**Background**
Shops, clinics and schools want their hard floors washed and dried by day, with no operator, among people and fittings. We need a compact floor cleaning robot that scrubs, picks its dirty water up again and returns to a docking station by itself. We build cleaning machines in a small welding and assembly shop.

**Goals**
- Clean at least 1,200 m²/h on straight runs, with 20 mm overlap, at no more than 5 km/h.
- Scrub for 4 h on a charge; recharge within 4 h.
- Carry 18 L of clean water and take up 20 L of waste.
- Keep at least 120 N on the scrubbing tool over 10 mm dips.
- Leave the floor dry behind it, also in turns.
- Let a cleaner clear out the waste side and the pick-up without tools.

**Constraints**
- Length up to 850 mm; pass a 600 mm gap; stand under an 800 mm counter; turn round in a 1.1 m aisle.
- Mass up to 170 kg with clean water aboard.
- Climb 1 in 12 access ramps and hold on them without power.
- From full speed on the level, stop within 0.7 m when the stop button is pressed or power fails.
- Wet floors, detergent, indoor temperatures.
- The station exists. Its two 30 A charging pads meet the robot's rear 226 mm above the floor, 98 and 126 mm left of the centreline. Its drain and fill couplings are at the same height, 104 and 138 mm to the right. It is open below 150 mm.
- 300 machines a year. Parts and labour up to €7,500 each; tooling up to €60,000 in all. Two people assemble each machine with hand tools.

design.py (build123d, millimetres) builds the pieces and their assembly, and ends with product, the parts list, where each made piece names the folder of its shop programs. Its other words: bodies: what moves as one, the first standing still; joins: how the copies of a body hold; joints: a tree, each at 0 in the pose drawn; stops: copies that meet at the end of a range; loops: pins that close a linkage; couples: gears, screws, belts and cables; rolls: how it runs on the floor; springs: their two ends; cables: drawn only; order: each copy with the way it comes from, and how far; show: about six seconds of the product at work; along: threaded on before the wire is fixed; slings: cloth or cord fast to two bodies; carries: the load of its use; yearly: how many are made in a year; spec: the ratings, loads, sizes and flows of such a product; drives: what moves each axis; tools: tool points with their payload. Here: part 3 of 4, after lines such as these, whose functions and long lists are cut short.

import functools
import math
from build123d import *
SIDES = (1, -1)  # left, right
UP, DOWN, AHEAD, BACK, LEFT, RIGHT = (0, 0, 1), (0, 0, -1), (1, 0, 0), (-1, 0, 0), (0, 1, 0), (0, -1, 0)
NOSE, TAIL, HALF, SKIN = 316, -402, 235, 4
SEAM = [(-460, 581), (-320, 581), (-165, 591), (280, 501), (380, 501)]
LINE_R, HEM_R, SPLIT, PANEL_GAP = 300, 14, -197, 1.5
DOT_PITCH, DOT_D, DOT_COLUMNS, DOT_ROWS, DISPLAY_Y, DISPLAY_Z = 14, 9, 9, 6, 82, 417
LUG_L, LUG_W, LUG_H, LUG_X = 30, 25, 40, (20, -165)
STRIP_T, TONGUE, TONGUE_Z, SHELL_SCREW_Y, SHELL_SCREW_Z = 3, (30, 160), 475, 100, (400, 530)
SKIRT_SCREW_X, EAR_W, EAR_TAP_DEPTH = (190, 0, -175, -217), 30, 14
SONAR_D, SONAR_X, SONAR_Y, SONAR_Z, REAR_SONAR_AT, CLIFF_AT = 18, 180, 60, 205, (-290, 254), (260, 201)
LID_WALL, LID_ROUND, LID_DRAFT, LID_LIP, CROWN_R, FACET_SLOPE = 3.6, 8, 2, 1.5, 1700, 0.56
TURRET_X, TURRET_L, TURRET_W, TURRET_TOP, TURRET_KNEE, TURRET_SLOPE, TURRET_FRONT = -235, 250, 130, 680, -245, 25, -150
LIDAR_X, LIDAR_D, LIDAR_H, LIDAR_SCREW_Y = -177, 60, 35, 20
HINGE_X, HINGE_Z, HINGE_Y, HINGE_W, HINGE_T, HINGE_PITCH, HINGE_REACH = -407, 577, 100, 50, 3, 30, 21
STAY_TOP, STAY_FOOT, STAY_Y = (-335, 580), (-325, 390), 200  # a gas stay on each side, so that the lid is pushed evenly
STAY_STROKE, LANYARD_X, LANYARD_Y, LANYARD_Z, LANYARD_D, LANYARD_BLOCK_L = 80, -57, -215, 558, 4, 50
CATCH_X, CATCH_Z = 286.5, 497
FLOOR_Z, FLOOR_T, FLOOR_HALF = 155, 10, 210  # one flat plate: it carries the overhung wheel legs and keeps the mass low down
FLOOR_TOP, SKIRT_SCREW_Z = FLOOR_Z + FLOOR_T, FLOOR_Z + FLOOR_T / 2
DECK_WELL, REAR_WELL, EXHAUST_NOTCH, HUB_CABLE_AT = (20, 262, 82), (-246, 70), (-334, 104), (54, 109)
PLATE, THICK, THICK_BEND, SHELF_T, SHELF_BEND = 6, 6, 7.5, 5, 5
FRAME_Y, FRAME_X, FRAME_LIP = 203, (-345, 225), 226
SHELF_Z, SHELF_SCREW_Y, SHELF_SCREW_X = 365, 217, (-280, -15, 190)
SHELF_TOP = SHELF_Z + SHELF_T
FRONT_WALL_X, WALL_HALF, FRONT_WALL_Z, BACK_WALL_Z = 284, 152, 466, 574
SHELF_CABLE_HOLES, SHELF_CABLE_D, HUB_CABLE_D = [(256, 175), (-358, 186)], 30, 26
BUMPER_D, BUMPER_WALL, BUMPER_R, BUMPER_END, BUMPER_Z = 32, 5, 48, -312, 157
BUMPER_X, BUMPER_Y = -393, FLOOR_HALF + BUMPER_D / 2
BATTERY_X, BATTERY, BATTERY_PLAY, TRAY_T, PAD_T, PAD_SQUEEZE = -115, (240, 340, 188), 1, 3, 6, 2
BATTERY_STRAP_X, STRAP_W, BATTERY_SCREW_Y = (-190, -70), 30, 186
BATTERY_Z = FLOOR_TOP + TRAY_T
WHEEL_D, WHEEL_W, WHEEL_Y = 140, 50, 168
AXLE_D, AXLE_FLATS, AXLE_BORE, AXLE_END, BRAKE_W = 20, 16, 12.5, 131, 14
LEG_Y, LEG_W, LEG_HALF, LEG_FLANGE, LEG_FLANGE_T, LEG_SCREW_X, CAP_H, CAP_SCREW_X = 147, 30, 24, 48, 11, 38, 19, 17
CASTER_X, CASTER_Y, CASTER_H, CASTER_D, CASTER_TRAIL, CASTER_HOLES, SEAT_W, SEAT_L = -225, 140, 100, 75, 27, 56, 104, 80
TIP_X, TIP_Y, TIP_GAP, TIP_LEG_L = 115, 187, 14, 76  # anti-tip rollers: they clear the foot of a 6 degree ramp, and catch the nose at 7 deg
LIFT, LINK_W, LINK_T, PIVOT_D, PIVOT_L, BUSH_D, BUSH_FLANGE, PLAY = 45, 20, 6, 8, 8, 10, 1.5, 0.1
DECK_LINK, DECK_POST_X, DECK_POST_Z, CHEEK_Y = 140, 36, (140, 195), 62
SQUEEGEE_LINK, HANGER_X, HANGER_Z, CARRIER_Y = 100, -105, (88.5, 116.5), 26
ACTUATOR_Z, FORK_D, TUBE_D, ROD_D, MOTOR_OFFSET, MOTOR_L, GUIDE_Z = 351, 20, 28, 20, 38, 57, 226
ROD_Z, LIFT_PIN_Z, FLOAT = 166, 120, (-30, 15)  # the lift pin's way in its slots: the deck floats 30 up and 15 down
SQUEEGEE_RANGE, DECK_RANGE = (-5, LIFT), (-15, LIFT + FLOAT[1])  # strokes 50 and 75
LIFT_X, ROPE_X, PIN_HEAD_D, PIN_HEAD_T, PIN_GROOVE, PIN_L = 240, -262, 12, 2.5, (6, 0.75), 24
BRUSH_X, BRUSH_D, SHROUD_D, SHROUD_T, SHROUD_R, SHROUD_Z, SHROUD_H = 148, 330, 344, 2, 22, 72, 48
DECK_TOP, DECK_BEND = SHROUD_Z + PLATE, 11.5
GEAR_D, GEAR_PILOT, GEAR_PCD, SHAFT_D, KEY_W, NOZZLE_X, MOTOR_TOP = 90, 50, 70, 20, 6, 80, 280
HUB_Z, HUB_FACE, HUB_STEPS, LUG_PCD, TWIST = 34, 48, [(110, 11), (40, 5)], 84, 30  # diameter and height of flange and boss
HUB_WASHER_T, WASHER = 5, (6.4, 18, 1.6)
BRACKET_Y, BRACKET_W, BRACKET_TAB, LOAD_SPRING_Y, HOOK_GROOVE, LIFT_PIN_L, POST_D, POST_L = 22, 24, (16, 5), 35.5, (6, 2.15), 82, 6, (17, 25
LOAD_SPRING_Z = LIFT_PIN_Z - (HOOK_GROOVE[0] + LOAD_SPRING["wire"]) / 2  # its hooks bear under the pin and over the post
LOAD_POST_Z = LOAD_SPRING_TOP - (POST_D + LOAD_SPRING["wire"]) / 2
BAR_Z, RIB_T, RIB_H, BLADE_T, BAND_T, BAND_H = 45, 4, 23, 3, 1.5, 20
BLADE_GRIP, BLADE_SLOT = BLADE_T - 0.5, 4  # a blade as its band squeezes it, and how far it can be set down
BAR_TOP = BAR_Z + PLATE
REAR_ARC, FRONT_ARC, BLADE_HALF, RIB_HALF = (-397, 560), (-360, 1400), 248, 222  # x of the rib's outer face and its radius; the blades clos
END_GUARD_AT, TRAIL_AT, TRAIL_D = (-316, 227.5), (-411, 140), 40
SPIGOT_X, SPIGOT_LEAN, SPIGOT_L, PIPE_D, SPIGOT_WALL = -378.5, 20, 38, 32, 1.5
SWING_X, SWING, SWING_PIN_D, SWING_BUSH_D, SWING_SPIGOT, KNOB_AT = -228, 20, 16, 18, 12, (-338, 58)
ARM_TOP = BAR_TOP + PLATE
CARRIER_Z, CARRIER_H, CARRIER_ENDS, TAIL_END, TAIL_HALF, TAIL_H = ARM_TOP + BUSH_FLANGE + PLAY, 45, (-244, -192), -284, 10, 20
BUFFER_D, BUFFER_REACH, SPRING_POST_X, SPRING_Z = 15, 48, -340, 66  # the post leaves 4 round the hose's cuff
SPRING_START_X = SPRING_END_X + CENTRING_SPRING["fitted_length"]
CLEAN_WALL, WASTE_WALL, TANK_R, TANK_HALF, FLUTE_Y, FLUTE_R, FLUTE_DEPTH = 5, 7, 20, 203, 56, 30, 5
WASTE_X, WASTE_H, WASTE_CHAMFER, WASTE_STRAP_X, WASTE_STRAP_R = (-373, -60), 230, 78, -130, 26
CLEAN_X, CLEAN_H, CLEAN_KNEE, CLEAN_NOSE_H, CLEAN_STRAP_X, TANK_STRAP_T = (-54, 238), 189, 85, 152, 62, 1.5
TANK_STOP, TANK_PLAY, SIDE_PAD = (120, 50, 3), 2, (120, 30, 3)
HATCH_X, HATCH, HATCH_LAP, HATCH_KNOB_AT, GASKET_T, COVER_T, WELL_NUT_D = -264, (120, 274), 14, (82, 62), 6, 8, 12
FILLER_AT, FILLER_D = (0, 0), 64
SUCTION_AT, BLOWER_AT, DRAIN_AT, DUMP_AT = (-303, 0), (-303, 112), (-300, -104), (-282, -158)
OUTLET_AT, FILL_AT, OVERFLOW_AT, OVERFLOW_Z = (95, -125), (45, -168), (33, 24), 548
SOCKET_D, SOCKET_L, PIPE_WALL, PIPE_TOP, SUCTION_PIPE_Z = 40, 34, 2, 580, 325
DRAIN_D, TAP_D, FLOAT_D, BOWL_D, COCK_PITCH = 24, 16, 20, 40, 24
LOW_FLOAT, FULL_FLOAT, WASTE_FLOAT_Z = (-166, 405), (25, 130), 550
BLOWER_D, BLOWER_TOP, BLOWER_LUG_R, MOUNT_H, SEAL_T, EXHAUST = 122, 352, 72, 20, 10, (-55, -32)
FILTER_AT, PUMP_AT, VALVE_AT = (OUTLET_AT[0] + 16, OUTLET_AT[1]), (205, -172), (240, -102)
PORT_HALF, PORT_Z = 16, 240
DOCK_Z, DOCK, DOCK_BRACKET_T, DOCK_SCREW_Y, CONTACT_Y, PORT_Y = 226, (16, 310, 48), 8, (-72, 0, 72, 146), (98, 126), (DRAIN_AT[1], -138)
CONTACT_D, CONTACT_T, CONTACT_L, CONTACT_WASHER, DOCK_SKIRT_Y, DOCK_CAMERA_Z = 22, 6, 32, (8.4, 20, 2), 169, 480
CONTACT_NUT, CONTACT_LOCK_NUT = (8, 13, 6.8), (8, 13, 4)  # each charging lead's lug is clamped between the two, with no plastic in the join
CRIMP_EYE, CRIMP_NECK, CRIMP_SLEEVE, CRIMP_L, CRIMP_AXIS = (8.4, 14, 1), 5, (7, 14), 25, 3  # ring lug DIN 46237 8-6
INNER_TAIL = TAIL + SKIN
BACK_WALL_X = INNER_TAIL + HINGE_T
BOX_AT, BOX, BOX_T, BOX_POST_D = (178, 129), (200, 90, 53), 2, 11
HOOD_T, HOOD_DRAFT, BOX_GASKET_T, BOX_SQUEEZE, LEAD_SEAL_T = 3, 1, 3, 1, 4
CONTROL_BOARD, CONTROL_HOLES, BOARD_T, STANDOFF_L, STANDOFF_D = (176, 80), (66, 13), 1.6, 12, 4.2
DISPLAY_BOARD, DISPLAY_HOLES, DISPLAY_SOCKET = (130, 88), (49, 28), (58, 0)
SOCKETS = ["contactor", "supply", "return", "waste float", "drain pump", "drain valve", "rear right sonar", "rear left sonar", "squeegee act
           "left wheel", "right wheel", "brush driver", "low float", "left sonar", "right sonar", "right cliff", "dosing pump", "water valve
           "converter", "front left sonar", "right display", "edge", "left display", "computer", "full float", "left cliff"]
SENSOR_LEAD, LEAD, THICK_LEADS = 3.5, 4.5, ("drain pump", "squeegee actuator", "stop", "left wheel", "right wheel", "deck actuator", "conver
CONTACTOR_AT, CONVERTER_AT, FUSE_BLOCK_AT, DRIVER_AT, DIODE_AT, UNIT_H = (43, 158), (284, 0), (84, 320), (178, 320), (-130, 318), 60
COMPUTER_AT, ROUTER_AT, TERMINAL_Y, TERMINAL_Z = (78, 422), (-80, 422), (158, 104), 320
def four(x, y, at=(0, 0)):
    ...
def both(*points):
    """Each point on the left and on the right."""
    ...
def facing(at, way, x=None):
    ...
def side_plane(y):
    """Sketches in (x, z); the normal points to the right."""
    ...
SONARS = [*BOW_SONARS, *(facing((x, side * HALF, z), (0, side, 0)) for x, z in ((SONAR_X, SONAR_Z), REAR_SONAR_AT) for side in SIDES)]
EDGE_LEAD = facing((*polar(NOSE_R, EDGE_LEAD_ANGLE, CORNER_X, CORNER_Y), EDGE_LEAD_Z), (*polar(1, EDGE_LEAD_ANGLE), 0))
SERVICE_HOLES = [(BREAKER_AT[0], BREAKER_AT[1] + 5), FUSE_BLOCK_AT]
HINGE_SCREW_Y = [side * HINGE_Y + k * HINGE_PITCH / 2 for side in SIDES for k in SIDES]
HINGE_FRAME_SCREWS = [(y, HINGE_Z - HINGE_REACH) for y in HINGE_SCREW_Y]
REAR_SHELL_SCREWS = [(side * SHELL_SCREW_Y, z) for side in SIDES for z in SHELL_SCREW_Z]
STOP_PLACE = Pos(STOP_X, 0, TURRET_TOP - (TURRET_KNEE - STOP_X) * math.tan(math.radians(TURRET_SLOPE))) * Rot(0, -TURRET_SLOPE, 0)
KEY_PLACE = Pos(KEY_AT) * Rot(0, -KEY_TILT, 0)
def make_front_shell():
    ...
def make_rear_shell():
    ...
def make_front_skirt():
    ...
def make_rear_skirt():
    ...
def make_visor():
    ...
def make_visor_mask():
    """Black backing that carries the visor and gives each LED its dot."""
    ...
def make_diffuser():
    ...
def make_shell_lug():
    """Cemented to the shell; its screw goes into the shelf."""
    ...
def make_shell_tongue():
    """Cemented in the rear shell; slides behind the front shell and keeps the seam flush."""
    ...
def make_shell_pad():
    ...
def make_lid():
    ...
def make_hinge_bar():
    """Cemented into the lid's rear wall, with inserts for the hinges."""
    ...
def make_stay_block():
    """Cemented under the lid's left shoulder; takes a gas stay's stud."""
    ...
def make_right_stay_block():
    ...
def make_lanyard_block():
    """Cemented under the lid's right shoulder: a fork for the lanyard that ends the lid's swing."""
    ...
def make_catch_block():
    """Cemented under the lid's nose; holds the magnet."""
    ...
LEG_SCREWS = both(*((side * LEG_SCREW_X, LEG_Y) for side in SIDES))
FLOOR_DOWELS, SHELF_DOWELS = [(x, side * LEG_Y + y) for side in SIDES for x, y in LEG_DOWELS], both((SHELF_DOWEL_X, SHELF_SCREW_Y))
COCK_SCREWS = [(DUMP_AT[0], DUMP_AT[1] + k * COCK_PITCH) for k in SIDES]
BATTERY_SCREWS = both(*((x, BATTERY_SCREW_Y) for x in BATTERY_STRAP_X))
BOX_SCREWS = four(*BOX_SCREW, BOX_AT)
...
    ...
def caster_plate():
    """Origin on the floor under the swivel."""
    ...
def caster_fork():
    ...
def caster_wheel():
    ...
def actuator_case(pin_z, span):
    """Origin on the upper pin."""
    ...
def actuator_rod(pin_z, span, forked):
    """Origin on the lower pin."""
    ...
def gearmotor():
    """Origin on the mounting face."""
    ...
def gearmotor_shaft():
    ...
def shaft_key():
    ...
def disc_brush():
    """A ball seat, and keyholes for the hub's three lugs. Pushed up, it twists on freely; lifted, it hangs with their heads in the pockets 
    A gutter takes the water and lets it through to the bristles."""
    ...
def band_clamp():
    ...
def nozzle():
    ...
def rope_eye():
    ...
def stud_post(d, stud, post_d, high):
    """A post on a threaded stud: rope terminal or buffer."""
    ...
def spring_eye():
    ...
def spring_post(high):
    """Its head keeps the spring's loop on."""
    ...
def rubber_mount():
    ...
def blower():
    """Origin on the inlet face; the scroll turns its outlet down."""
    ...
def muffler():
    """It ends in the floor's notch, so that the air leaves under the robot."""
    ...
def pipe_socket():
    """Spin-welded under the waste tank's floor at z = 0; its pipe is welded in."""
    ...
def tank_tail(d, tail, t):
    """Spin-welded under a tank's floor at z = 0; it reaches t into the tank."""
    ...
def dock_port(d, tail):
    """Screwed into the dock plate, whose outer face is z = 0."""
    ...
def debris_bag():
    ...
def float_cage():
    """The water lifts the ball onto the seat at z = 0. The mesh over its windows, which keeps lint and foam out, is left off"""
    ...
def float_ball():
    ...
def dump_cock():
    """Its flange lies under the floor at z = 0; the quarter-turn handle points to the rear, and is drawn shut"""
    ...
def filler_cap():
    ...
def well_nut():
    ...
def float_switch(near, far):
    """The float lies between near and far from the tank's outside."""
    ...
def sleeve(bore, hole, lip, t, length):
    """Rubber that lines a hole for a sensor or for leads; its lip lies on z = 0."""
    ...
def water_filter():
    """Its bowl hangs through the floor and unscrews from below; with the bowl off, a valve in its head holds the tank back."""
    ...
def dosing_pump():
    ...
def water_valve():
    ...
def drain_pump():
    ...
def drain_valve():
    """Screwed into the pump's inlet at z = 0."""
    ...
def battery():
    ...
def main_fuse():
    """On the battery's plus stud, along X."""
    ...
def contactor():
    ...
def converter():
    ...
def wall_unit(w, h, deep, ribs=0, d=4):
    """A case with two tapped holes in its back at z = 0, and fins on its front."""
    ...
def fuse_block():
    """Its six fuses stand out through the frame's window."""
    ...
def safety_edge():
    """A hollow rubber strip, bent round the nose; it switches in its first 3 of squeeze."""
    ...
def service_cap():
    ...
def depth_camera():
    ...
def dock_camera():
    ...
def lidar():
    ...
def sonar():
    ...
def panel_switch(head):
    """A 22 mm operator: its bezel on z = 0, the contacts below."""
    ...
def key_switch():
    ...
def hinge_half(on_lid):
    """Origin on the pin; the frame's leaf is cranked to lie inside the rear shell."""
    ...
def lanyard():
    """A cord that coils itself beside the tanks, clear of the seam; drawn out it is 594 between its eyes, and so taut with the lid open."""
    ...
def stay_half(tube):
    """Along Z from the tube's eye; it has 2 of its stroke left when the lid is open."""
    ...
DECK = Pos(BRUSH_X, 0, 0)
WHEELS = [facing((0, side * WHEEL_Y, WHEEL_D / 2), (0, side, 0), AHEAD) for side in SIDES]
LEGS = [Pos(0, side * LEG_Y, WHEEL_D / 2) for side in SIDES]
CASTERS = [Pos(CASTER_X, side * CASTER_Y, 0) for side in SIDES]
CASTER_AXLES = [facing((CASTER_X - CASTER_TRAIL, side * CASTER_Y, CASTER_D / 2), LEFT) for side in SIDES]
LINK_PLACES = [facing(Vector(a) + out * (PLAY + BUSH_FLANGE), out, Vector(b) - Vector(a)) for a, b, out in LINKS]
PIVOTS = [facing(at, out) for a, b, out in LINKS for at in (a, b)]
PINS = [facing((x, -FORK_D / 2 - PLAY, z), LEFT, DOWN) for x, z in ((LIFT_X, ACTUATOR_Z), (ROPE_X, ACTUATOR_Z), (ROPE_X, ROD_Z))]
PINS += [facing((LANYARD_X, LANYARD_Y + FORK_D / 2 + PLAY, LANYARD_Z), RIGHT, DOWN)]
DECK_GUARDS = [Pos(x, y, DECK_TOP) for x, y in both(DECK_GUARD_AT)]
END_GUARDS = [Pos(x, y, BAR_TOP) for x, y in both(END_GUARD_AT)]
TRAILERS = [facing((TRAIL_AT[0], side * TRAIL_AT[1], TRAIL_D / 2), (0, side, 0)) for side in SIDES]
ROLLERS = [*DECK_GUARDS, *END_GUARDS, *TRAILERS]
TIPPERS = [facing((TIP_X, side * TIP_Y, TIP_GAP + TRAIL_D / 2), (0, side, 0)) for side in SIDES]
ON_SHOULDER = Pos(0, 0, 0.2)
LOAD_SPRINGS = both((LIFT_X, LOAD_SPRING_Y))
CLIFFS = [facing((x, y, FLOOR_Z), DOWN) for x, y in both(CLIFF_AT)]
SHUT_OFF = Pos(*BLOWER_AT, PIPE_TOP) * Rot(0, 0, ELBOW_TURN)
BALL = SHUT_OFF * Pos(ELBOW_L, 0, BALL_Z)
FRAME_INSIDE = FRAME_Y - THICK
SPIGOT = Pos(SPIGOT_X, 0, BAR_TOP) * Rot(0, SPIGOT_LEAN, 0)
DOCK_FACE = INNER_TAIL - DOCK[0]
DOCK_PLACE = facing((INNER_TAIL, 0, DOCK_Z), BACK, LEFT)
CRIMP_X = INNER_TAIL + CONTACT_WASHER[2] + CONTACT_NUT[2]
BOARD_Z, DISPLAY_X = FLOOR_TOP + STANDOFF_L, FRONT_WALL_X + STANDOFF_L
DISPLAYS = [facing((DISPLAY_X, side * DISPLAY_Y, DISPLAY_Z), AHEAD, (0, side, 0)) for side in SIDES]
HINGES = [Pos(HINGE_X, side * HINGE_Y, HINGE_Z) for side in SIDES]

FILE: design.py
STAY_LEAN = math.degrees(math.atan2(STAY_FOOT[0] - STAY_TOP[0], STAY_FOOT[1] - STAY_TOP[1]))  # rod down, so that its oil damps the end
STAYS = [Pos(STAY_TOP[0], side * STAY_Y, STAY_TOP[1]) * Rot(0, STAY_LEAN, 0) for side in SIDES]
STAY_FEET = [facing((STAY_FOOT[0], side * (STAY_Y - PIVOT_L / 2), STAY_FOOT[1]), (0, side, 0)) for side in SIDES]
STAY_TOPS = [facing((STAY_TOP[0], side * (STAY_Y + PIVOT_L / 2), STAY_TOP[1]), (0, -side, 0)) for side in SIDES]
STAY_STUDS = [STAY_FEET[0], STAY_TOPS[0], facing((LANYARD_X, LANYARD_Y + PIVOT_L / 2, STAY_FOOT[1]), RIGHT), STAY_TOPS[1], STAY_FEET[1]]
STAY_LUGS = [(STAY_FOOT[0], STAY_Y - PIVOT_L / 2), (LANYARD_X, LANYARD_Y + PIVOT_L / 2 + THICK), (STAY_FOOT[0], THICK + PIVOT_L / 2 - STAY_Y)]
LOCK_NUTS = [place * Pos(0, 0, -PLATE) * Rot(180, 0, 0) for place in (*PIVOTS[:8], *PIVOTS[8::2], *ROLLERS, *STAY_STUDS[::2])]  # behind each plate that a shoulder screw passes
SIDE_PADS = [*(facing((x, y, SHELF_TOP + 90), (0, -y, 0), UP) for x, y in both(*((x, TANK_HALF + TANK_PLAY) for x in (WASTE_STRAP_X, CLEAN_STRAP_X)))),
             facing((CLEAN_X[1] + TANK_PLAY, 0, SHELF_TOP + 33), BACK, LEFT)]
PADS = [*((x, BATTERY_Z + BATTERY[2]) for x in BATTERY_STRAP_X), (WASTE_STRAP_X, WASTE_TOP), (CLEAN_STRAP_X, CLEAN_TOP)]
DRAIN_VALVE_Z = FLOOR_TOP + 92


def on_floor(name):
    return Pos(*FEET[name][0], FLOOR_TOP)


def from_above(points, z):
    return [Pos(x, y, z) for x, y in points]


def from_below(points, z):
    return [facing((x, y, z), DOWN) for x, y in points]


def across(points, x, way):
    return [facing((x, y, z), way) for y, z in points]


SCREWS = {  # standard, thread, length, places; those that go into metal take medium thread locker
    "Leg screw": ("ISO4762", 8, 20, from_below(LEG_SCREWS, FLOOR_Z - LEG_FLANGE_T)),
    "Axle screw": ("ISO4762", 8, 35, from_below(both(*((side * CAP_SCREW_X, LEG_Y) for side in SIDES)), WHEEL_D / 2 - CAP_H)),
    "Caster screw": ("ISO4762", 6, 10, from_below([p for side in SIDES for p in four(CASTER_HOLES / 2, CASTER_HOLES / 2, (CASTER_X, side * CASTER_Y))], CASTER_H - 3)),
    "Gear screw": ("ISO4762", 8, 20, from_below([(BRUSH_X + x, y) for x, y in GEAR_SCREWS], SHROUD_Z - SHROUD_T)),
    "Hub screw": ("ISO4762", 8, 20, from_below([(BRUSH_X, 0)], HUB_Z - HUB_WASHER_T)),
    "Swing screw": ("ISO7380", 6, 12, from_below([(SWING_X, 0)], BAR_TOP - WASHER[2])),
    "Blade screw": ("ISO7380", 4, 8, [*blade_screws(REAR_ARC, BLADE_GRIP + BAND_T), *blade_screws(FRONT_ARC, -BLADE_GRIP - BAND_T)]),
    "Battery screw": ("ISO4762", 6, 12, from_above(BATTERY_SCREWS, FLOOR_TOP + TRAY_T)),
    "Unit screw": ("ISO4762", 5, 12, from_above(UNIT_SCREWS, FLOOR_TOP + FOOT_T)),
    "Cock screw": ("ISO4762", 5, 12, from_below(COCK_SCREWS, FLOOR_Z - FOOT_T)),
    "Box screw": ("ISO4762", 5, 65, from_above(BOX_SCREWS, HOOD_Z + BOX[2])),
    "Board screw": ("ISO7380", 3, 6, from_above(four(*CONTROL_HOLES, BOX_AT), BOARD_Z + BOARD_T)),
    "Frame unit screw": ("ISO7380", 4, 12, [facing((x, FRAME_Y, z), LEFT) for x, z in FRAME_UNIT_SCREWS]),
    "Shelf screw": ("ISO7380", 6, 10, from_above(SHELF_SCREWS, SHELF_TOP)),
    "Blower screw": ("ISO4762", 5, 12, from_below(BLOWER_MOUNTS, SHELF_Z - MOUNT_H - 5)),
    "Wall unit screw": ("ISO7380", 4, 10, across(WALL_UNIT_SCREWS, FRONT_WALL_X + SHELF_T, AHEAD)),
    "Camera screw": ("ISO7380", 3, 10, across(CAMERA_SCREWS, FRONT_WALL_X, BACK)),
    "Dock camera screw": ("ISO7380", 3, 10, across(DOCK_CAMERA_SCREWS, BACK_WALL_X + SHELF_T + 5, AHEAD)),
    "Display screw": ("ISO7380", 3, 6, across(DISPLAY_STANDOFFS, DISPLAY_X + BOARD_T, AHEAD)),
    "Tank screw": ("ISO7380", 6, 8, from_above(TANK_SCREWS, SHELF_TOP + TANK_STRAP_T)),
    "Skirt screw": ("ISO7380", 5, 12, [facing((x, side * HALF, SKIRT_SCREW_Z), (0, side, 0)) for side in SIDES for x in SKIRT_SCREW_X]),
    "Rear skirt screw": ("ISO7380", 5, 10, across([(side * DOCK_SKIRT_Y, DOCK_Z) for side in SIDES], TAIL, BACK)),
    "Dock screw": ("ISO4762", 5, 16, across([(y, DOCK_Z) for y in DOCK_SCREW_Y], DOCK_FACE + 6, BACK)),
    "Lug screw": ("ISO4762", 6, 50, from_above(LUG_SCREWS, SHELF_TOP + LUG_H + WASHER[2])),
    "Rear shell screw": ("ISO7380", 5, 12, across(REAR_SHELL_SCREWS, TAIL, BACK)),
    "Hinge frame screw": ("ISO7380", 5, 8, across(HINGE_FRAME_SCREWS, INNER_TAIL, BACK)),
    "Hinge screw": ("ISO7380", 5, 10, from_below([(HINGE_X + HINGE_REACH, y) for y in HINGE_SCREW_Y], SEAM[0][1] - HINGE_T)),
    "Lidar screw": ("ISO7380", 4, 10, from_below(both((LIDAR_X, LIDAR_SCREW_Y)), TURRET_TOP - LID_WALL)),
}


def at(places, piece):
    return [place * piece for place in places]


def screws(name):
    *size, places = SCREWS[name]
    return at(places, screw(*size))


if __name__ == "__main__":
    assembly = Compound(children=[
        Pos() * make_chassis_floor(),  # Chassis floor-1
        Pos() * make_left_frame(),  # Left frame-1
        Pos() * make_right_frame(),  # Right frame-1
        Pos(0, 0, BUMPER_Z) * make_bumper(),  # Bumper-1
        *at([facing((BUMPER_END, side * BUMPER_Y, BUMPER_Z), AHEAD) for side in SIDES], lathed([(0, 4), (BUMPER_D / 2, 4, 3), (BUMPER_D / 2, 0), *((BUMPER_D / 2 - BUMPER_WALL + 0.03, z) for z in (0, -10)), (0, -10)])),  # Bumper plug
        *at(from_above(both(HUB_CABLE_AT), FLOOR_TOP), sleeve(HUB_CABLE_D - 3, HUB_CABLE_D, HUB_CABLE_D + 6, 1.5, FLOOR_T + 1)),  # Floor grommet
        Pos() * make_dock_bracket(),  # Dock bracket-1
        *at([place * Pos(0, 0, CASTER_H) for place in CASTERS], make_caster_seat()),  # Caster seat
        *at([Pos(TIP_X, 0, TIP_GAP + TRAIL_D / 2) * side_plane(y).location for y in (TIP_Y, FLOOR_T - TIP_Y)], make_tip_leg()),  # Tip leg
        *at([side_plane(y).location for y in (CHEEK_Y, THICK - CHEEK_Y)], make_deck_post()),  # Deck post
        *at([side_plane(y).location for y in (CARRIER_Y, THICK - CARRIER_Y)], make_hanger()),  # Hanger
        Pos() * make_battery_tray(),  # Battery tray-1
        *at(LEGS, make_wheel_leg()),  # Wheel leg
        *at([*from_above(FLOOR_DOWELS, FLOOR_Z - LEG_FLANGE_T), *from_above(SHELF_DOWELS, SHELF_Z - THICK)], dowel()),  # Dowel
        *at(LEGS, make_axle_cap()),  # Axle cap
        *at(WHEELS, hub_stator()),  # Hub stator
        *at(WHEELS, ring(40, 96, BRAKE_W, BRAKE_Z)),  # Hub brake
        *at(WHEELS, hub_wheel()),  # Hub wheel
        *at(CASTERS, caster_plate()),  # Caster plate
        *at(CASTERS, caster_fork()),  # Caster fork
        *at(CASTER_AXLES, caster_wheel()),  # Caster wheel
        *at(LINK_PLACES[:4], make_deck_link()),  # Deck link
        *at(LINK_PLACES[4:], make_squeegee_link()),  # Squeegee link
        *at([place * Pos(0, 0, PLAY) for place in PIVOTS], flanged_bush(PIVOT_D, BUSH_D, PIVOT_L - 2 * PLAY)),  # Link bush
        *at(PIVOTS, shoulder_screw(PIVOT_L)),  # Pivot screw
        *at(LOCK_NUTS, nut(6, 10, 5.2)),  # Lock nut
        Pos(LIFT_X, 0, ACTUATOR_Z) * actuator_case(LIFT_PIN_Z, DECK_RANGE),  # Deck actuator case-1
        Pos(LIFT_X, 0, LIFT_PIN_Z) * actuator_rod(LIFT_PIN_Z, DECK_RANGE, False),  # Deck actuator rod-1
        Pos(ROPE_X, 0, ACTUATOR_Z) * actuator_case(ROD_Z, SQUEEGEE_RANGE),  # Actuator case-1
        Pos(ROPE_X, 0, ROD_Z) * actuator_rod(ROD_Z, SQUEEGEE_RANGE, True),  # Actuator rod-1
        *at(PINS, make_clevis_pin()),  # Clevis pin
        *at([place * Pos(0, 0, PIN_CLIP_Z) for place in PINS], e_clip(6, 12, 0.7)),  # Pin clip
        DECK * Pos(0, 0, SHROUD_Z) * make_deck_plate(),  # Deck plate-1
        *at([Pos(LIFT_X, 0, 0) * side_plane(y).location for y in (BRACKET_Y, PLATE - BRACKET_Y)], make_lift_bracket()),  # Lift bracket
        *at([facing((LIFT_X, side * (LIFT_CLIP_Y - PLAY), LIFT_PIN_Z), (0, -side, 0)) for side in SIDES], flanged_bush(PIVOT_D, BUSH_D, PIVOT_L - 2 * PLAY)),  # Lift bush
        facing((LIFT_X, 0, LIFT_PIN_Z), LEFT) * make_lift_pin(),  # Lift pin-1
        *at([facing((LIFT_X, side * LIFT_CLIP_Y, LIFT_PIN_Z), (0, side, 0), BACK) for side in SIDES], e_clip(6, 12, 0.7)),  # Lift clip
        *at([facing((LIFT_X, side * BRACKET_Y, LOAD_POST_Z), (0, side, 0)) for side in SIDES], spring_post(POST_L[1])),  # Load post
        *at(from_above(LOAD_SPRINGS, LOAD_SPRING_Z), make_load_spring()),  # Load spring
        DECK * Pos(0, 0, SHROUD_Z - SHROUD_T) * Rot(180, 0, 0) * make_shroud(),  # Shroud-1
        DECK * Rot(0, 0, 180) * make_splash_skirt(),  # Splash skirt-1
        DECK * band_clamp(),  # Band clamp-1

        DECK * Pos(0, 0, DECK_TOP) * gearmotor(),  # Brush gearmotor-1
        DECK * Pos(0, 0, DECK_TOP) * gearmotor_shaft(),  # Brush shaft-1
        DECK * Pos(0, 0, DECK_TOP) * shaft_key(),  # Shaft key-1
        DECK * Pos(0, 0, HUB_Z) * make_brush_hub(),  # Brush hub-1
        DECK * ring(8.4, 28, HUB_WASHER_T, HUB_Z - HUB_WASHER_T),  # Hub washer-1
        *at([DECK * place for place in from_below(HUB_LUGS, HUB_FACE)], shoulder_screw(16)),  # Brush lug
        DECK * disc_brush(),  # Disc brush-1
        Pos(NOZZLE_X, 0, DECK_TOP) * nozzle(),  # Nozzle-1
        *at([place * ON_SHOULDER for place in DECK_GUARDS], make_deck_guard()),  # Deck guard
        *at([place * ON_SHOULDER for place in END_GUARDS], make_deck_guard()),  # End guard
        *at([place * ON_SHOULDER for place in TRAILERS], make_trailing_wheel()),  # Trailing wheel
        *at([place * ON_SHOULDER for place in TIPPERS], make_trailing_wheel()),  # Tip roller
        *at([*ROLLERS, *TIPPERS], shoulder_screw(16)),  # Roller screw
        Pos(0, 0, CARRIER_Z) * make_carrier(),  # Carrier-1
        *at([Pos(SWING_X, 0, CARRIER_Z - BUSH_FLANGE), facing((SWING_X, 0, CARRIER_Z + CARRIER_H + BUSH_FLANGE), DOWN)], flanged_bush(SWING_PIN_D, SWING_BUSH_D, 17)),  # Swing bush
        Pos(SWING_X, 0, ARM_TOP) * make_swing_pin(),  # Swing pin-1
        *at([Pos(SWING_X, 0, BAR_TOP - WASHER[2]), *from_above(LUG_SCREWS, SHELF_TOP + LUG_H)], ring(*WASHER)),  # Washer
        Pos(0, 0, BAR_TOP) * make_squeegee_arm(),  # Squeegee arm-1
        *at(from_above(BUFFERS, ARM_TOP), stud_post(6, PLATE, BUFFER_D, 15)),  # Buffer
        Pos(SPRING_POST_X, 0, ARM_TOP) * spring_post(POST_L[0]),  # Spring post-1
        facing((TAIL_END, 0, SPRING_Z), BACK, UP) * spring_eye(),  # Spring anchor-1
        facing((SPRING_START_X, 0, SPRING_Z), BACK, LEFT) * make_centring_spring(),  # Centring spring-1
        Pos(ROPE_X, 0, CARRIER_Z + TAIL_H) * stud_post(6, 14, 9, 18),  # Rope terminal-1
        Pos(ROPE_X, 0, ROD_Z) * rope_eye(),  # Rope eye-1
        Pos() * make_squeegee_plate(),  # Squeegee plate-1
        Pos() * make_rear_rib(),  # Rear rib-1
        Pos() * make_front_rib(),  # Front rib-1
        Pos() * make_rear_blade(),  # Rear blade-1
        Pos() * make_front_blade(),  # Front blade-1
        Pos() * make_rear_band(),  # Rear band-1
        Pos() * make_front_band(),  # Front band-1
        SPIGOT * make_spigot(),  # Spigot-1
        SPIGOT * ring(2 * CUFF_R, PIPE_D + 6, 26, SPIGOT_L - 26),  # Hose cuff-1
        *at(from_above(both(KNOB_AT), ARM_TOP), star_knob(2 * PLATE)),  # Squeegee knob
        Pos(BATTERY_X, 0, BATTERY_Z) * battery(),  # Battery-1
        *at([Pos(x, 0, FLOOR_TOP) for x in BATTERY_STRAP_X], make_battery_strap()),  # Battery strap
        *at([Pos(x, 0, z - PAD_SQUEEZE) for x, z in PADS], make_strap_pad()),  # Strap pad
        Pos(BATTERY_X + BATTERY[0] / 2, TERMINAL_Y[0], TERMINAL_Z) * main_fuse(),  # Main fuse-1
        facing((BATTERY_X + BATTERY[0] / 2, TERMINAL_Y[1], TERMINAL_Z), AHEAD) * nut(8, 13, 6.8),  # Terminal nut-1
        on_floor("Contactor") * contactor(),  # Contactor-1
        on_floor("Converter") * converter(),  # Converter-1
        on_floor("Water filter") * water_filter(),  # Water filter-1
        on_floor("Dosing pump") * dosing_pump(),  # Dosing pump-1
        on_floor("Water valve") * water_valve(),  # Water valve-1
        on_floor("Drain pump") * drain_pump(),  # Drain pump-1
        Pos(*DRAIN_AT, DRAIN_VALVE_Z) * Rot(0, 0, 180) * drain_valve(),  # Drain valve-1
        Pos(*DUMP_AT, FLOOR_Z) * dump_cock(),  # Dump cock-1
        facing((FUSE_BLOCK_AT[0], FRAME_INSIDE, FUSE_BLOCK_AT[1]), RIGHT, AHEAD) * fuse_block(),  # Fuse block-1
        facing((DRIVER_AT[0], FRAME_INSIDE, DRIVER_AT[1]), RIGHT, AHEAD) * wall_unit(90, UNIT_H, 30, 8),  # Brush driver-1
        facing((DIODE_AT[0], FRAME_INSIDE, DIODE_AT[1]), RIGHT, AHEAD) * wall_unit(70, 30, 20),  # Charge diode-1
        Pos(*BOX_AT, FLOOR_TOP) * make_control_box(),  # Control box-1
        Pos(*BOX_AT, FLOOR_TOP + BOX_T) * make_box_gasket(),  # Box gasket-1
        facing((BOX_AT[0], BOX_AT[1] + LEAD_SEAL_Y + LEAD_SEAL_T, HOOD_Z), RIGHT, AHEAD) * make_lead_seal(),  # Lead seal-1
        Pos(*BOX_AT, HOOD_Z) * make_control_cover(),  # Control cover-1
        Pos(*BOX_AT, BOARD_Z) * make_control_board(),  # Control board-1
        *at([*from_above(four(*CONTROL_HOLES, BOX_AT), FLOOR_TOP), *across(DISPLAY_STANDOFFS, FRONT_WALL_X, AHEAD)], ring(3, STANDOFF_D, STANDOFF_L)),  # Standoff
        Pos() * make_shelf(),  # Shelf-1
        *at([side_plane(THICK / 2).location * Pos(x, ACTUATOR_Z) for x in (LIFT_X, ROPE_X)], make_actuator_lug()),  # Actuator lug
        *at([side_plane(y).location * Pos(x, STAY_FOOT[1]) for x, y in STAY_LUGS], make_stay_lug()),  # Stay lug
        *at(from_above(both(*SHELF_CABLE_HOLES), SHELF_TOP), sleeve(SHELF_CABLE_D - 3, SHELF_CABLE_D, SHELF_CABLE_D + 5, 1.5, SHELF_T + 1)),  # Shelf grommet
        *at([facing((x, 0, SHELF_TOP), AHEAD, LEFT) for x in (CLEAN_X[0] - TANK_STOP[2], CLEAN_X[1] + TANK_PLAY)], make_tank_stop()),  # Tank stop
        *at(from_above(BLOWER_MOUNTS, SHELF_Z), rubber_mount()),  # Blower mount
        Pos(*BLOWER_AT, BLOWER_TOP) * blower(),  # Blower-1
        Pos(*BLOWER_AT, BLOWER_TOP) * make_blower_seal(),  # Blower seal-1
        Pos(*BLOWER_AT, BLOWER_TOP) * Pos(*EXHAUST, -54) * muffler(),  # Muffler-1
        facing((FRONT_WALL_X, *COMPUTER_AT), BACK, LEFT) * wall_unit(140, 90, 40, 12),  # Computer-1
        facing((FRONT_WALL_X, *ROUTER_AT), BACK, LEFT) * wall_unit(100, 70, 26),  # Router-1
        facing((FRONT_WALL_X + SHELF_T, 0, DISPLAY_Z), AHEAD, UP) * depth_camera(),  # Depth camera-1
        facing((BACK_WALL_X + SHELF_T, 0, DOCK_CAMERA_Z), AHEAD, LEFT) * dock_camera(),  # Dock camera-1
        *at(DISPLAYS, make_display_board()),  # Display board
        Pos(0, 0, SHELF_TOP) * make_waste_tank(),  # Waste tank-1
        Pos(0, 0, SHELF_TOP) * make_clean_tank(),  # Clean tank-1
        Pos(WASTE_STRAP_X, 0, SHELF_TOP) * make_waste_strap(),  # Waste strap-1
        Pos(CLEAN_STRAP_X, 0, SHELF_TOP) * make_clean_strap(),  # Clean strap-1
        *at(SIDE_PADS, make_side_pad()),  # Side pad
        *at(from_above([SUCTION_AT, BLOWER_AT], SHELF_TOP), pipe_socket()),  # Pipe socket
        Pos(*SUCTION_AT, SUCTION_PIPE_Z) * make_suction_pipe(),  # Suction pipe-1
        Pos(*BLOWER_AT, BLOWER_TOP + 2) * make_air_pipe(),  # Air pipe-1
        Pos(*SUCTION_AT, PIPE_TOP) * debris_bag(),  # Debris bag-1
        SHUT_OFF * float_cage(),  # Float cage-1
        BALL * float_ball(),  # Float ball-1
        *at(from_above([DRAIN_AT, DUMP_AT], SHELF_TOP), tank_tail(DRAIN_D, 19, WASTE_WALL)),  # Drain tail
        *at(from_above([OUTLET_AT, FILL_AT], SHELF_TOP), tank_tail(TAP_D, 8, CLEAN_WALL)),  # Water tail
        Pos(*OVERFLOW_AT, SHELF_TOP) * tank_tail(TAP_D, 13, OVERFLOW_Z - SHELF_TOP),  # Overflow pipe-1
        facing(*FLOATS[0]) * float_switch(14, 30),  # Top float-1
        facing(*FLOATS[0]) * sleeve(FLOAT_STEM_D, FLOAT_D, 26, 1.5, 10),  # Top float seal-1
        *at([facing(*place) for place in FLOATS[1:]], float_switch(26, 62)),  # Float switch
        *at([facing(*place) for place in FLOATS[1:]], sleeve(FLOAT_STEM_D, FLOAT_D, 26, 1.5, 10)),  # Float seal
        *at(from_above(HATCH_KNOBS, WASTE_TOP), well_nut()),  # Well nut
        Pos(HATCH_X, 0, COVER_Z - GASKET_T) * make_hatch_gasket(),  # Hatch gasket-1
        Pos(HATCH_X, 0, COVER_Z) * make_hatch_cover(),  # Hatch cover-1
        *at(from_above(HATCH_KNOBS, COVER_Z + COVER_T), lathed([(0, -25), (3, -25), (3, 0), (12, 0), (12, 5, 0.5), (0, 5)])),  # Hatch knob
        Pos(*FILLER_AT, CLEAN_TOP) * filler_cap(),  # Filler cap-1
        DOCK_PLACE * make_dock_plate(),  # Dock plate-1
        *at(across([(y, DOCK_Z) for y in CONTACT_Y], DOCK_FACE, BACK), make_charging_contact()),  # Charging contact
        *at(across([(y, DOCK_Z) for y in CONTACT_Y], INNER_TAIL, AHEAD), ring(*CONTACT_WASHER)),  # Contact washer
        *at(across([(y, DOCK_Z) for y in CONTACT_Y], INNER_TAIL + CONTACT_WASHER[2], AHEAD), nut(*CONTACT_NUT)),  # Contact nut
        *at([facing((CRIMP_X, y, DOCK_Z), AHEAD, way) for y, way in zip(CONTACT_Y, (DOWN, UP))], ring_lug()),  # Contact lug
        *at(across([(y, DOCK_Z) for y in CONTACT_Y], CRIMP_X + CRIMP_EYE[2], AHEAD), nut(*CONTACT_LOCK_NUT)),  # Contact lock nut
        facing((DOCK_FACE, PORT_Y[0], DOCK_Z), BACK, UP) * dock_port(DRAIN_D, 19),  # Drain port-1
        facing((DOCK_FACE, PORT_Y[1], DOCK_Z), BACK, UP) * dock_port(TAP_D, 8),  # Fill port-1
        Pos() * make_front_skirt(),  # Front skirt-1
        Pos() * make_rear_skirt(),  # Rear skirt-1
        *at(SONARS, sonar()),  # Sonar
        *at(SONARS, sleeve(SONAR_BODY_D, SONAR_D, 21, 1.2, 8)),  # Sonar sleeve
        *at(CLIFFS, sonar()),  # Cliff sensor
        *at(CLIFFS, sleeve(SONAR_BODY_D, SONAR_D, 21, 1.2, 8)),  # Cliff sleeve
        Pos() * safety_edge(),  # Safety edge-1
        Pos() * make_front_shell(),  # Front shell-1
        *at([facing((x, HALF, z), LEFT) for x, z in SERVICE_HOLES], service_cap()),  # Service cap
        Pos() * make_visor(),  # Visor-1
        Pos() * make_visor_mask(),  # Visor mask-1
        Pos() * make_diffuser(),  # Diffuser-1
        *at([Pos(x, y, SHELF_TOP) * Rot(0, 0, 0 if y > 0 else 180) for x, y in LUG_SCREWS], make_shell_lug()),  # Shell lug
        Pos() * make_rear_shell(),  # Rear shell-1
        *at([facing((SPLIT, side * (HALF - SKIN), TONGUE_Z), (0, -side, 0), AHEAD) for side in SIDES], make_shell_tongue()),  # Shell tongue
        *at([facing((INNER_TAIL, 0, z), AHEAD, LEFT) for z in SHELL_SCREW_Z], make_shell_pad()),  # Shell pad
        Pos() * make_lid(),  # Lid-1
        Pos() * make_hinge_bar(),  # Hinge bar-1
        *at(from_below([(HINGE_X + HINGE_REACH, y) for y in HINGE_SCREW_Y], SEAM[0][1]), ring(5, 6, 8, -8)),  # Hinge insert
        *at(HINGES, hinge_half(False)),  # Hinge frame leaf
        *at(HINGES, hinge_half(True)),  # Hinge lid leaf
        Pos() * make_stay_block(),  # Stay block-1
        Pos() * make_right_stay_block(),  # Right stay block-1
        *at(STAY_TOPS, ring(6, 7, 12, -12)),  # Stay insert
        *at(STAY_STUDS, shoulder_screw(PIVOT_L)),  # Stay screw
        *at(STAYS, stay_half(True)),  # Stay tube
        *at(STAYS, stay_half(False)),  # Stay rod
        Pos() * make_lanyard_block(),  # Lanyard block-1
        Pos() * lanyard(),  # Lanyard-1
        Pos() * make_catch_block(),  # Catch block-1
        Pos(CATCH_X, 0, CATCH_Z + 0.1) * lathed([(0, 0), (6, 0), (6, 4), (0, 4)]),  # Catch magnet-1
        Pos(LIDAR_X, 0, TURRET_TOP) * lidar(),  # Lidar-1
        STOP_PLACE * panel_switch([(10, 4), (10, 13), (19, 13), (19, 24, 7), (0, 26)]),  # Stop button-1
        KEY_PLACE * key_switch(),  # Key switch-1
        *at([place * Pos(0, 0, -LID_WALL - 5) for place in (STOP_PLACE, KEY_PLACE)], ring(22, 27, 5)),  # Switch nut
        *screws("Leg screw"),  # Leg screw
        *screws("Axle screw"),  # Axle screw
        *screws("Caster screw"),  # Caster screw
        *screws("Gear screw"),  # Gear screw
        *screws("Hub screw"),  # Hub screw
        *screws("Swing screw"),  # Swing screw
        *screws("Blade screw"),  # Blade screw
        *screws("Battery screw"),  # Battery screw
        *screws("Unit screw"),  # Unit screw
        *screws("Cock screw"),  # Cock screw
        *screws("Box screw"),  # Box screw
        *screws("Board screw"),  # Board screw
        *screws("Frame unit screw"),  # Frame unit screw
        *screws("Shelf screw"),  # Shelf screw
        *screws("Blower screw"),  # Blower screw
        *screws("Wall unit screw"),  # Wall unit screw
        *screws("Camera screw"),  # Camera screw
        *screws("Dock camera screw"),  # Dock camera screw
        *screws("Display screw"),  # Display screw
        *screws("Tank screw"),  # Tank screw
        *screws("Skirt screw"),  # Skirt screw
        *screws("Rear skirt screw"),  # Rear skirt screw
        *screws("Dock screw"),  # Dock screw
        *screws("Lug screw"),  # Lug screw
        *screws("Rear shell screw"),  # Rear shell screw
        *screws("Hinge frame screw"),  # Hinge frame screw
        *screws("Hinge screw"),  # Hinge screw
        *screws("Lidar screw"),  # Lidar screw
    ])


# ---------------------------------------------------------------- cables and hoses

# Cores in mm2: SENSOR_LEAD 4 x 0.14, 2 x 0.25 or 1 x 1.3; LEAD 5 x 0.25 or 2 x 0.5; POWER_LEAD 2 x 1.5; PHASE_LEAD 3 x 2.5; FEED_LEAD 1 x 6; MAIN_LEAD 1 x 16.
BEND_DIAMETERS, POWER_LEAD, PHASE_LEAD, FEED_LEAD, MAIN_LEAD, WATER_HOSE, OVERFLOW_HOSE, DRAIN_HOSE, SUCTION_HOSE = 3.6, 7, 9, 5, 8, 10.5, 17, 25, 38
RED, BLUE, GREY, DARK, CLEAR_HOSE = "#b02018 rubber", "#2850a0 rubber", "grey rubber", "black rubber", "#cfd8d8 rubber"
PLUG_Z, LANE_PITCH, LOW_LANE, TOP_LANE, BOW_Z = BOARD_Z + BOARD_T + 10, 4.6, 239, 356, 240
TRUNK_Y, RISER_Y, CHARGE_Y, FEED_Y, REAR_CROSSING, FRONT_CROSSING = 194, 189, 187, 179, -240.5, 288
UNIT_FACE, UNIT_LOW, COMPUTER_SIDE, BATTERY_FRONT = FRAME_INSIDE - 30, FUSE_BLOCK_AT[1] - UNIT_H / 2, COMPUTER_AT[0] + 70, BATTERY_X + BATTERY[0] / 2
FUSE_BLOCK_BACK, MAIN_FUSE_X, CONTACT_X, TAIL_Z = FUSE_BLOCK_AT[0] - 40, BATTERY_FRONT + 12, CRIMP_X + CRIMP_AXIS, SHELF_TOP - 32
REAR_GOING, FRONT_GOING = SOCKETS[3:14], [name for name in SOCKETS[24:14:-1] if name != "left sonar"]
LANES = {name: LOW_LANE + k * LANE_PITCH for names in (REAR_GOING, FRONT_GOING) for k, name in enumerate(names)}


def route(body, d, corners):
    """Points and directions of a lead that is tied to one body and rounds each corner."""
    corners = [Vector(p) for p in corners]
    ways = [(b - a).normalized() for a, b in zip(corners, corners[1:])]
    r, points = BEND_DIAMETERS * d, [(corners[0], ways[0])]
    for p, a, b in zip(corners[1:], ways, ways[1:]):
        half = math.radians(a.get_angle(b)) / 2
        if half > 1e-3:
            points += [(p - a * (r * math.tan(half)), a), (p + (b - a).normalized() * (r / math.cos(half) - r), (a + b).normalized()), (p + b * (r * math.tan(half)), b)]
    points.append((corners[-1], ways[-1]))
    return [[body, list(p), list(way)] for k, (p, way) in enumerate(points) if k == 0 or (p - points[k - 1][0]).length > 0.5]


def cable(d, finish, *corners, on="frame", then=None):
    """With "then" it hangs free from its last corner to a run on another body."""
    return {"d": d, "finish": finish, "through": route(on, d, corners) + (route(then[0], d, then[1:]) if then else [])}


def plug(name, y):
    """Up from a socket of the control board, and out through the lead seal."""
    x, row = socket_at(name)
    return [(BOX_AT[0] + x, BOX_AT[1] + row, PLUG_Z), *level(lead_z(name), (BOX_AT[0] + x, BOX_AT[1] + row), (BOX_AT[0] + x, y))]


def riser(name, z, y=RISER_Y):
    return [*plug(name, y), (BOX_AT[0] + socket_at(name)[0], y, z)]


def level(z, *points):
    return [(x, y, z) for x, y in points]


def trunk(name, x, *points):
    """Along the left frame, each lead at a height of its own."""
    return [*riser(name, LANES[name], TRUNK_Y), *level(LANES[name], (x, TRUNK_Y), *points)]


def into(place, depth, straight):
    """Along a unit's axis to its end, so deep behind its face."""
    return [(place * Pos(0, 0, -depth - k * straight)).position for k in (1, 0)]


def to_hub(side, x, y, shift):
    """Down through the floor, over the lifted shroud and into the axle's bore."""
    return [*level(128, (x, side * y), (shift, side * y)), *level(WHEEL_D / 2, (shift, side * y), (shift, side * AXLE_END))]


def to_brush(d, x):
    """Down from the driver in a slack bow over the control box, which lets the deck rise and fall."""
    return cable(d, DARK, (x, FEED_Y, UNIT_LOW), *level(BOW_Z, (x, FEED_Y), (x, BOX_AT[1])), then=("deck", *level(MOTOR_TOP - 12, (x - 25, 45), (x - 25, 35))))


def from_computer(x, y, z, rear_x):
    """Down through the shelf and back under it."""
    return [*level(z, (x, COMPUTER_SIDE), (x, y)), *level(TOP_LANE, (x, y), (rear_x, y))]


def arch(a, b):
    return [(*a, PORT_Z), *level(PORT_Z + 42, a, b), (*b, PORT_Z)]


def ports(at):
    return [(at[0] + k * PORT_HALF, at[1]) for k in (-1, 1)]


def lid_loop(name):
    """Up through the shelf, with a loose bow that the open lid draws out."""
    x, y = LID_RISERS[name]
    return [(x, y + dy, LOOP_Z - dz) for dy, dz in ((0, 60), (-LOOP, 60), (-LOOP, 20), (0, 20), (0, 0))]


FLOAT_BACKS = [facing(*place) for place in FLOATS]
WHEEL_POWER_AT, WHEEL_SIGNAL_AT = (HUB_CABLE_AT[0] - 5, 105.5), (HUB_CABLE_AT[0] + 6.5, 113)
LID_RISERS, LOOP, LOOP_Z, LID_LANE = {"lidar": (-350, 186), "stop": (-356, TRUNK_Y), "key": (-362, TRUNK_Y)}, 33, 530, 602
WASTE_FLOAT_END = into(FLOAT_BACKS[2], -6, -22)

# Leads end in their units' plugs or booted lugs, and each hose is pushed over its tail and held by a worm clamp; only the suction hose's lower end has a cuff instead
CABLES = [
    # battery, main fuse, contactor, fuse block, charging contacts
    cable(MAIN_LEAD, RED, *((MAIN_FUSE_X, TERMINAL_Y[0], TERMINAL_Z - drop) for drop in (44, 58)), *((CONTACTOR_AT[0] - 10, CONTACTOR_AT[1], FLOOR_TOP + z) for z in (70, 56))),
    cable(MAIN_LEAD, RED, *((CONTACTOR_AT[0] + 10, CONTACTOR_AT[1], FLOOR_TOP + z) for z in (56, 70)), *((CONTACTOR_AT[0] + 10, FEED_Y - 2, UNIT_LOW - z) for z in (12, 0))),
    cable(MAIN_LEAD, DARK, *level(TERMINAL_Z, (BATTERY_FRONT + 14, TERMINAL_Y[1]), (FUSE_BLOCK_AT[0], TERMINAL_Y[1]), (FUSE_BLOCK_AT[0], UNIT_FACE))),
    cable(FEED_LEAD, RED, *level(308, (MAIN_FUSE_X, TERMINAL_Y[0] + 11), (MAIN_FUSE_X, CHARGE_Y), (DIODE_AT[0] + 35, CHARGE_Y))),
    cable(FEED_LEAD, RED, *level(308, (DIODE_AT[0] - 35, CHARGE_Y), (CONTACT_X, CHARGE_Y), (CONTACT_X, CONTACT_Y[1])), (CONTACT_X, CONTACT_Y[1], DOCK_Z + CRIMP_L)),
    cable(FEED_LEAD, DARK, *level(297, (FUSE_BLOCK_BACK, CHARGE_Y), (-378, CHARGE_Y)), *level(180, (-378, CHARGE_Y), (CONTACT_X, 150), (CONTACT_X, CONTACT_Y[0])), (CONTACT_X, CONTACT_Y[0], DOCK_Z - CRIMP_L)),
    # drives
    *(cable(POWER_LEAD, DARK, *level(z, (WHEEL_POWER_AT[0], UNIT_FACE), (WHEEL_POWER_AT[0], side * WHEEL_POWER_AT[1])), *to_hub(side, *WHEEL_POWER_AT, -2.4)) for side, z in zip(SIDES, (298, 310))),
    *(cable(LEAD, GREY, *trunk(f"{hand} wheel", WHEEL_SIGNAL_AT[0], (WHEEL_SIGNAL_AT[0], side * WHEEL_SIGNAL_AT[1])), *to_hub(side, *WHEEL_SIGNAL_AT, 3.6)) for hand, side in zip(("left", "right"), SIDES)),
    *(cable(FEED_LEAD, finish, *level(z, (FUSE_BLOCK_AT[0] + 40, FEED_Y), (DRIVER_AT[0] - 45, FEED_Y))) for finish, z in ((RED, 330), (DARK, 310))),
    cable(SENSOR_LEAD, GREY, *riser("brush driver", UNIT_LOW)),
    to_brush(PHASE_LEAD, BRUSH_X + 22),
    to_brush(LEAD, BRUSH_X + 33),
    cable(POWER_LEAD, DARK, *level(296, (FUSE_BLOCK_BACK, FEED_Y), (BLOWER_AT[0], FEED_Y), (BLOWER_AT[0], BLOWER_AT[1] + 38))),
    cable(SENSOR_LEAD, GREY, *trunk("blower", BLOWER_AT[0], (BLOWER_AT[0], BLOWER_AT[1] + 38))),
    cable(LEAD, DARK, *trunk("squeegee actuator", ROPE_X + 5, (ROPE_X + 5, MOTOR_OFFSET + 16))),
    cable(LEAD, DARK, *trunk("deck actuator", FRONT_CROSSING, (FRONT_CROSSING, 90)), then=("deck actuator", *level(262, (LIFT_X + 20, MOTOR_OFFSET + 6), (LIFT_X + 16, MOTOR_OFFSET + 5)))),
    # control board: supply, contactor, switches
    cable(SENSOR_LEAD, RED, *plug("supply", RISER_Y), (MAIN_FUSE_X, RISER_Y, lead_z("supply")), *level(282, (MAIN_FUSE_X, RISER_Y), (MAIN_FUSE_X, TERMINAL_Y[0] + 11))),
    cable(SENSOR_LEAD, DARK, *riser("return", UNIT_LOW)),
    cable(SENSOR_LEAD, DARK, *plug("contactor", RISER_Y), *level(lead_z("contactor"), (CONTACTOR_AT[0], RISER_Y), (CONTACTOR_AT[0], CONTACTOR_AT[1] + 18))),
    cable(LEAD, DARK, *trunk("stop", LID_RISERS["stop"][0]), *lid_loop("stop"),
          then=("lid", (-374, 130, LID_LANE), (-374, 80, LID_LANE), (-368, 36, 616), (-335, 36, 620), *((STOP_PLACE * Pos(0, y, -22)).position for y in (36, 10)))),
    cable(SENSOR_LEAD, DARK, *trunk("key", LID_RISERS["key"][0]), *lid_loop("key"),
          then=("lid", *level(LID_LANE, (-380, 130), (-380, -110)), *((KEY_PLACE * Pos(0, y, -22)).position for y in (26, 10)))),
    # pumps, valves, floats
    cable(LEAD, DARK, *trunk("drain pump", REAR_CROSSING, (REAR_CROSSING, DRAIN_AT[1])), (DRAIN_AT[0] + 29, DRAIN_AT[1], DOCK_Z + 8)),
    cable(SENSOR_LEAD, BLUE, *trunk("drain valve", REAR_CROSSING, (REAR_CROSSING, DRAIN_AT[1] + 38)), (DRAIN_AT[0] + 25, DRAIN_AT[1] + 38, DRAIN_VALVE_Z + 14)),
    cable(SENSOR_LEAD, BLUE, *trunk("water valve", FRONT_CROSSING, (FRONT_CROSSING, VALVE_AT[1])), *level(190, (FRONT_CROSSING - 10, VALVE_AT[1]), (VALVE_AT[0] + 17, VALVE_AT[1]))),
    cable(SENSOR_LEAD, DARK, *trunk("dosing pump", FRONT_CROSSING, (FRONT_CROSSING, PUMP_AT[1])), *level(FLOOR_TOP + 24, (FRONT_CROSSING - 10, PUMP_AT[1]), (PUMP_AT[0] + 46, PUMP_AT[1]))),
    cable(SENSOR_LEAD, GREY, *trunk("waste float", REAR_CROSSING, (REAR_CROSSING, WASTE_FLOAT_END[0].Y), (WASTE_FLOAT_END[0].X, WASTE_FLOAT_END[0].Y)), *WASTE_FLOAT_END),
    cable(SENSOR_LEAD, GREY, *riser("full float", 320), (254, 185, 354), (254, 185, 475), (238, 208, 485), (130, 208, 505), (115, 208, 548), (92, 170, 572), *into(FLOAT_BACKS[0], -6, -23)),
    cable(SENSOR_LEAD, GREY, *trunk("low float", FRONT_CROSSING, (FRONT_CROSSING, -120), (262, LOW_FLOAT[0])), *into(FLOAT_BACKS[1], -6, -18)),

    # sonars, cliff sensors, safety edge
    cable(SENSOR_LEAD, GREY, *trunk("front left sonar", FRONT_CROSSING, (FRONT_CROSSING, SONAR_Y)), *into(SONARS[0], 14, 13)),
    cable(SENSOR_LEAD, GREY, *trunk("front right sonar", FRONT_CROSSING, (FRONT_CROSSING, -SONAR_Y)), *into(SONARS[1], 14, 13)),
    cable(SENSOR_LEAD, GREY, *plug("left sonar", RISER_Y), *into(SONARS[2], 14, 10)),
    cable(SENSOR_LEAD, GREY, *trunk("right sonar", FRONT_CROSSING, (FRONT_CROSSING, -TRUNK_Y - 1), (SONAR_X, -TRUNK_Y - 1)), *into(SONARS[3], 14, 26)),
    cable(SENSOR_LEAD, GREY, *trunk("rear left sonar", REAR_SONAR_AT[0]), into(SONARS[4], 14, 0)[1]),
    cable(SENSOR_LEAD, GREY, *trunk("rear right sonar", REAR_CROSSING, (REAR_CROSSING, -TRUNK_Y), (REAR_SONAR_AT[0], -TRUNK_Y)), into(SONARS[5], 14, 0)[1]),
    cable(SENSOR_LEAD, GREY, *plug("left cliff", CLIFF_AT[1]), into(CLIFFS[0], 14, 0)[1]),
    cable(SENSOR_LEAD, GREY, *trunk("right cliff", FRONT_CROSSING, (FRONT_CROSSING, -180), (CLIFF_AT[0], -CLIFF_AT[1])), into(CLIFFS[1], 14, 0)[1]),
    cable(SENSOR_LEAD, DARK, *plug("edge", TRUNK_Y), *into(EDGE_LEAD, 0, 40)),
    # 12 V rail, computer, cameras, lidar, displays
    cable(LEAD, RED, *trunk("converter", FRONT_CROSSING, (FRONT_CROSSING, 25)), (FRONT_CROSSING, 25, FLOOR_TOP + 26)),
    cable(LEAD, RED, (CONVERTER_AT[0] + 11, 0, FLOOR_TOP + 26), *level(322, (CONVERTER_AT[0] + 11, 0), (264, 168)), *level(392, (264, 168), (264, COMPUTER_SIDE))),
    cable(SENSOR_LEAD, GREY, *riser("computer", 300), (257, 167, 340), *level(402, (257, 167), (257, COMPUTER_SIDE))),
    *(cable(SENSOR_LEAD, BLUE, *riser(f"{hand} display", z), *level(z + 4, *points), *level(DISPLAY_Z, points[-1], (DISPLAY_X - 3, side * 169), (DISPLAY_X - 3, side * (DISPLAY_Y + DISPLAY_BOARD[0] / 2))))
      for hand, side, z, points in (("left", 1, 330, [(266, 179)]), ("right", -1, 340, [(233, 140), (267, 100), (267, -177)]))),
    *(cable(4, finish, *level(z, (271, COMPUTER_AT[0] - 70), (271, ROUTER_AT[0] + 50))) for finish, z in ((BLUE, 428), (RED, 412))),
    cable(SENSOR_LEAD, DARK, (298, 0, DISPLAY_Z + 36), *level(482, (298, 0), (298, 32), (266, 32)), (266, 32, COMPUTER_AT[1] + 45)),
    cable(4, DARK, *from_computer(248, 177, 432, -364), (-364, 177, 385), (-380, 172, 410), *level(DOCK_CAMERA_Z + 12, (-380, 172), (-385, 130)), *level(DOCK_CAMERA_Z, (-388, 60), (-388, 21))),
    cable(4, GREY, *from_computer(248, LID_RISERS["lidar"][1] - 4, 446, LID_RISERS["lidar"][0]), *lid_loop("lidar"),
          then=("lid", (-367, 135, LID_LANE), (-367, 122, LID_LANE + 2), (-365, 92, 615), (-335, 92, 618), (-290, 80, 635), (LIDAR_X, 0, 645), (LIDAR_X, 0, TURRET_TOP))),
    # clean water: port, tank, filter, pump, valve, nozzle
    cable(WATER_HOSE, CLEAR_HOSE, *level(DOCK_Z, (INNER_TAIL + 24, PORT_Y[1]), (-352, PORT_Y[1]), (-295, -185), (FILL_AT[0], -185)), (*FILL_AT, 300), (*FILL_AT, TAIL_Z)),
    cable(WATER_HOSE, CLEAR_HOSE, (*OUTLET_AT, TAIL_Z), (*OUTLET_AT, PORT_Z)),
    cable(WATER_HOSE, CLEAR_HOSE, *arch(ports(FILTER_AT)[1], ports(PUMP_AT)[0])),
    cable(WATER_HOSE, CLEAR_HOSE, *arch(ports(PUMP_AT)[1], ports(VALVE_AT)[1])),
    cable(WATER_HOSE, CLEAR_HOSE, (*ports(VALVE_AT)[0], PORT_Z), *level(318, ports(VALVE_AT)[0], (74, -48)), (74, -48, 275), then=("deck", *((NOZZLE_X, 0, DECK_TOP + z) for z in (34, 24)))),
    cable(OVERFLOW_HOSE, CLEAR_HOSE, (*OVERFLOW_AT, TAIL_Z), (*OVERFLOW_AT, FLOOR_Z - 10)),  # it ends under the floor
    # waste water: squeegee, tank, valve, pump, port, dump cock; the suction hose is ribbed and shortens as the squeegee lifts
    cable(SUCTION_HOSE, "dark grey rubber", *((*SUCTION_AT, SUCTION_PIPE_Z - k) for k in (0, 5)), then=("squeegee", *into(SPIGOT, -SPIGOT_L, -5))),
    cable(DRAIN_HOSE, GREY, (*DRAIN_AT, TAIL_Z), (*DRAIN_AT, DRAIN_VALVE_Z + 62)),
    cable(DRAIN_HOSE, GREY, *level(DOCK_Z, (DRAIN_AT[0] - 51, DRAIN_AT[1]), (INNER_TAIL + 24, DRAIN_AT[1]))),
    cable(DRAIN_HOSE, GREY, (*DUMP_AT, TAIL_Z), (*DUMP_AT, FLOOR_TOP + 24)),
    # the squeegee's lift rope
    cable(2, "stainless steel", *((ROPE_X, 0, ROD_Z - k) for k in (20, 22)), on="squeegee rod", then=("carrier", *((ROPE_X, 0, CARRIER_Z + TAIL_H + k) for k in (20, 18)))),
]

# ---------------------------------------------------------------- the product


def copies(name, *numbers):
    return [f"{name}-{k}" for k in numbers or range(1, len(SCREWS[name][3]) + 1)]


def one(*names):
    return [f"{name}-1" for name in names]


def pair(*names):
    return [f"{name}-{k}" for name in names for k in (1, 2)]


def made(material, finish, *names, **more):
    return {name: {"folder": name.lower().replace(" ", "_"), "material": material, "finish": finish, **more} for name in names}


def bought(name, finish, grams=None, *threads, **more):
    return {"bought": name, "finish": finish, **({"grams": grams} if grams else {}), **({"threads": list(threads)} if threads else {}), **more}


def hole(d, at, way, depth, pitch=None):
    return thread(False, d, at, Vector(at) + Vector(way) * depth, pitch)
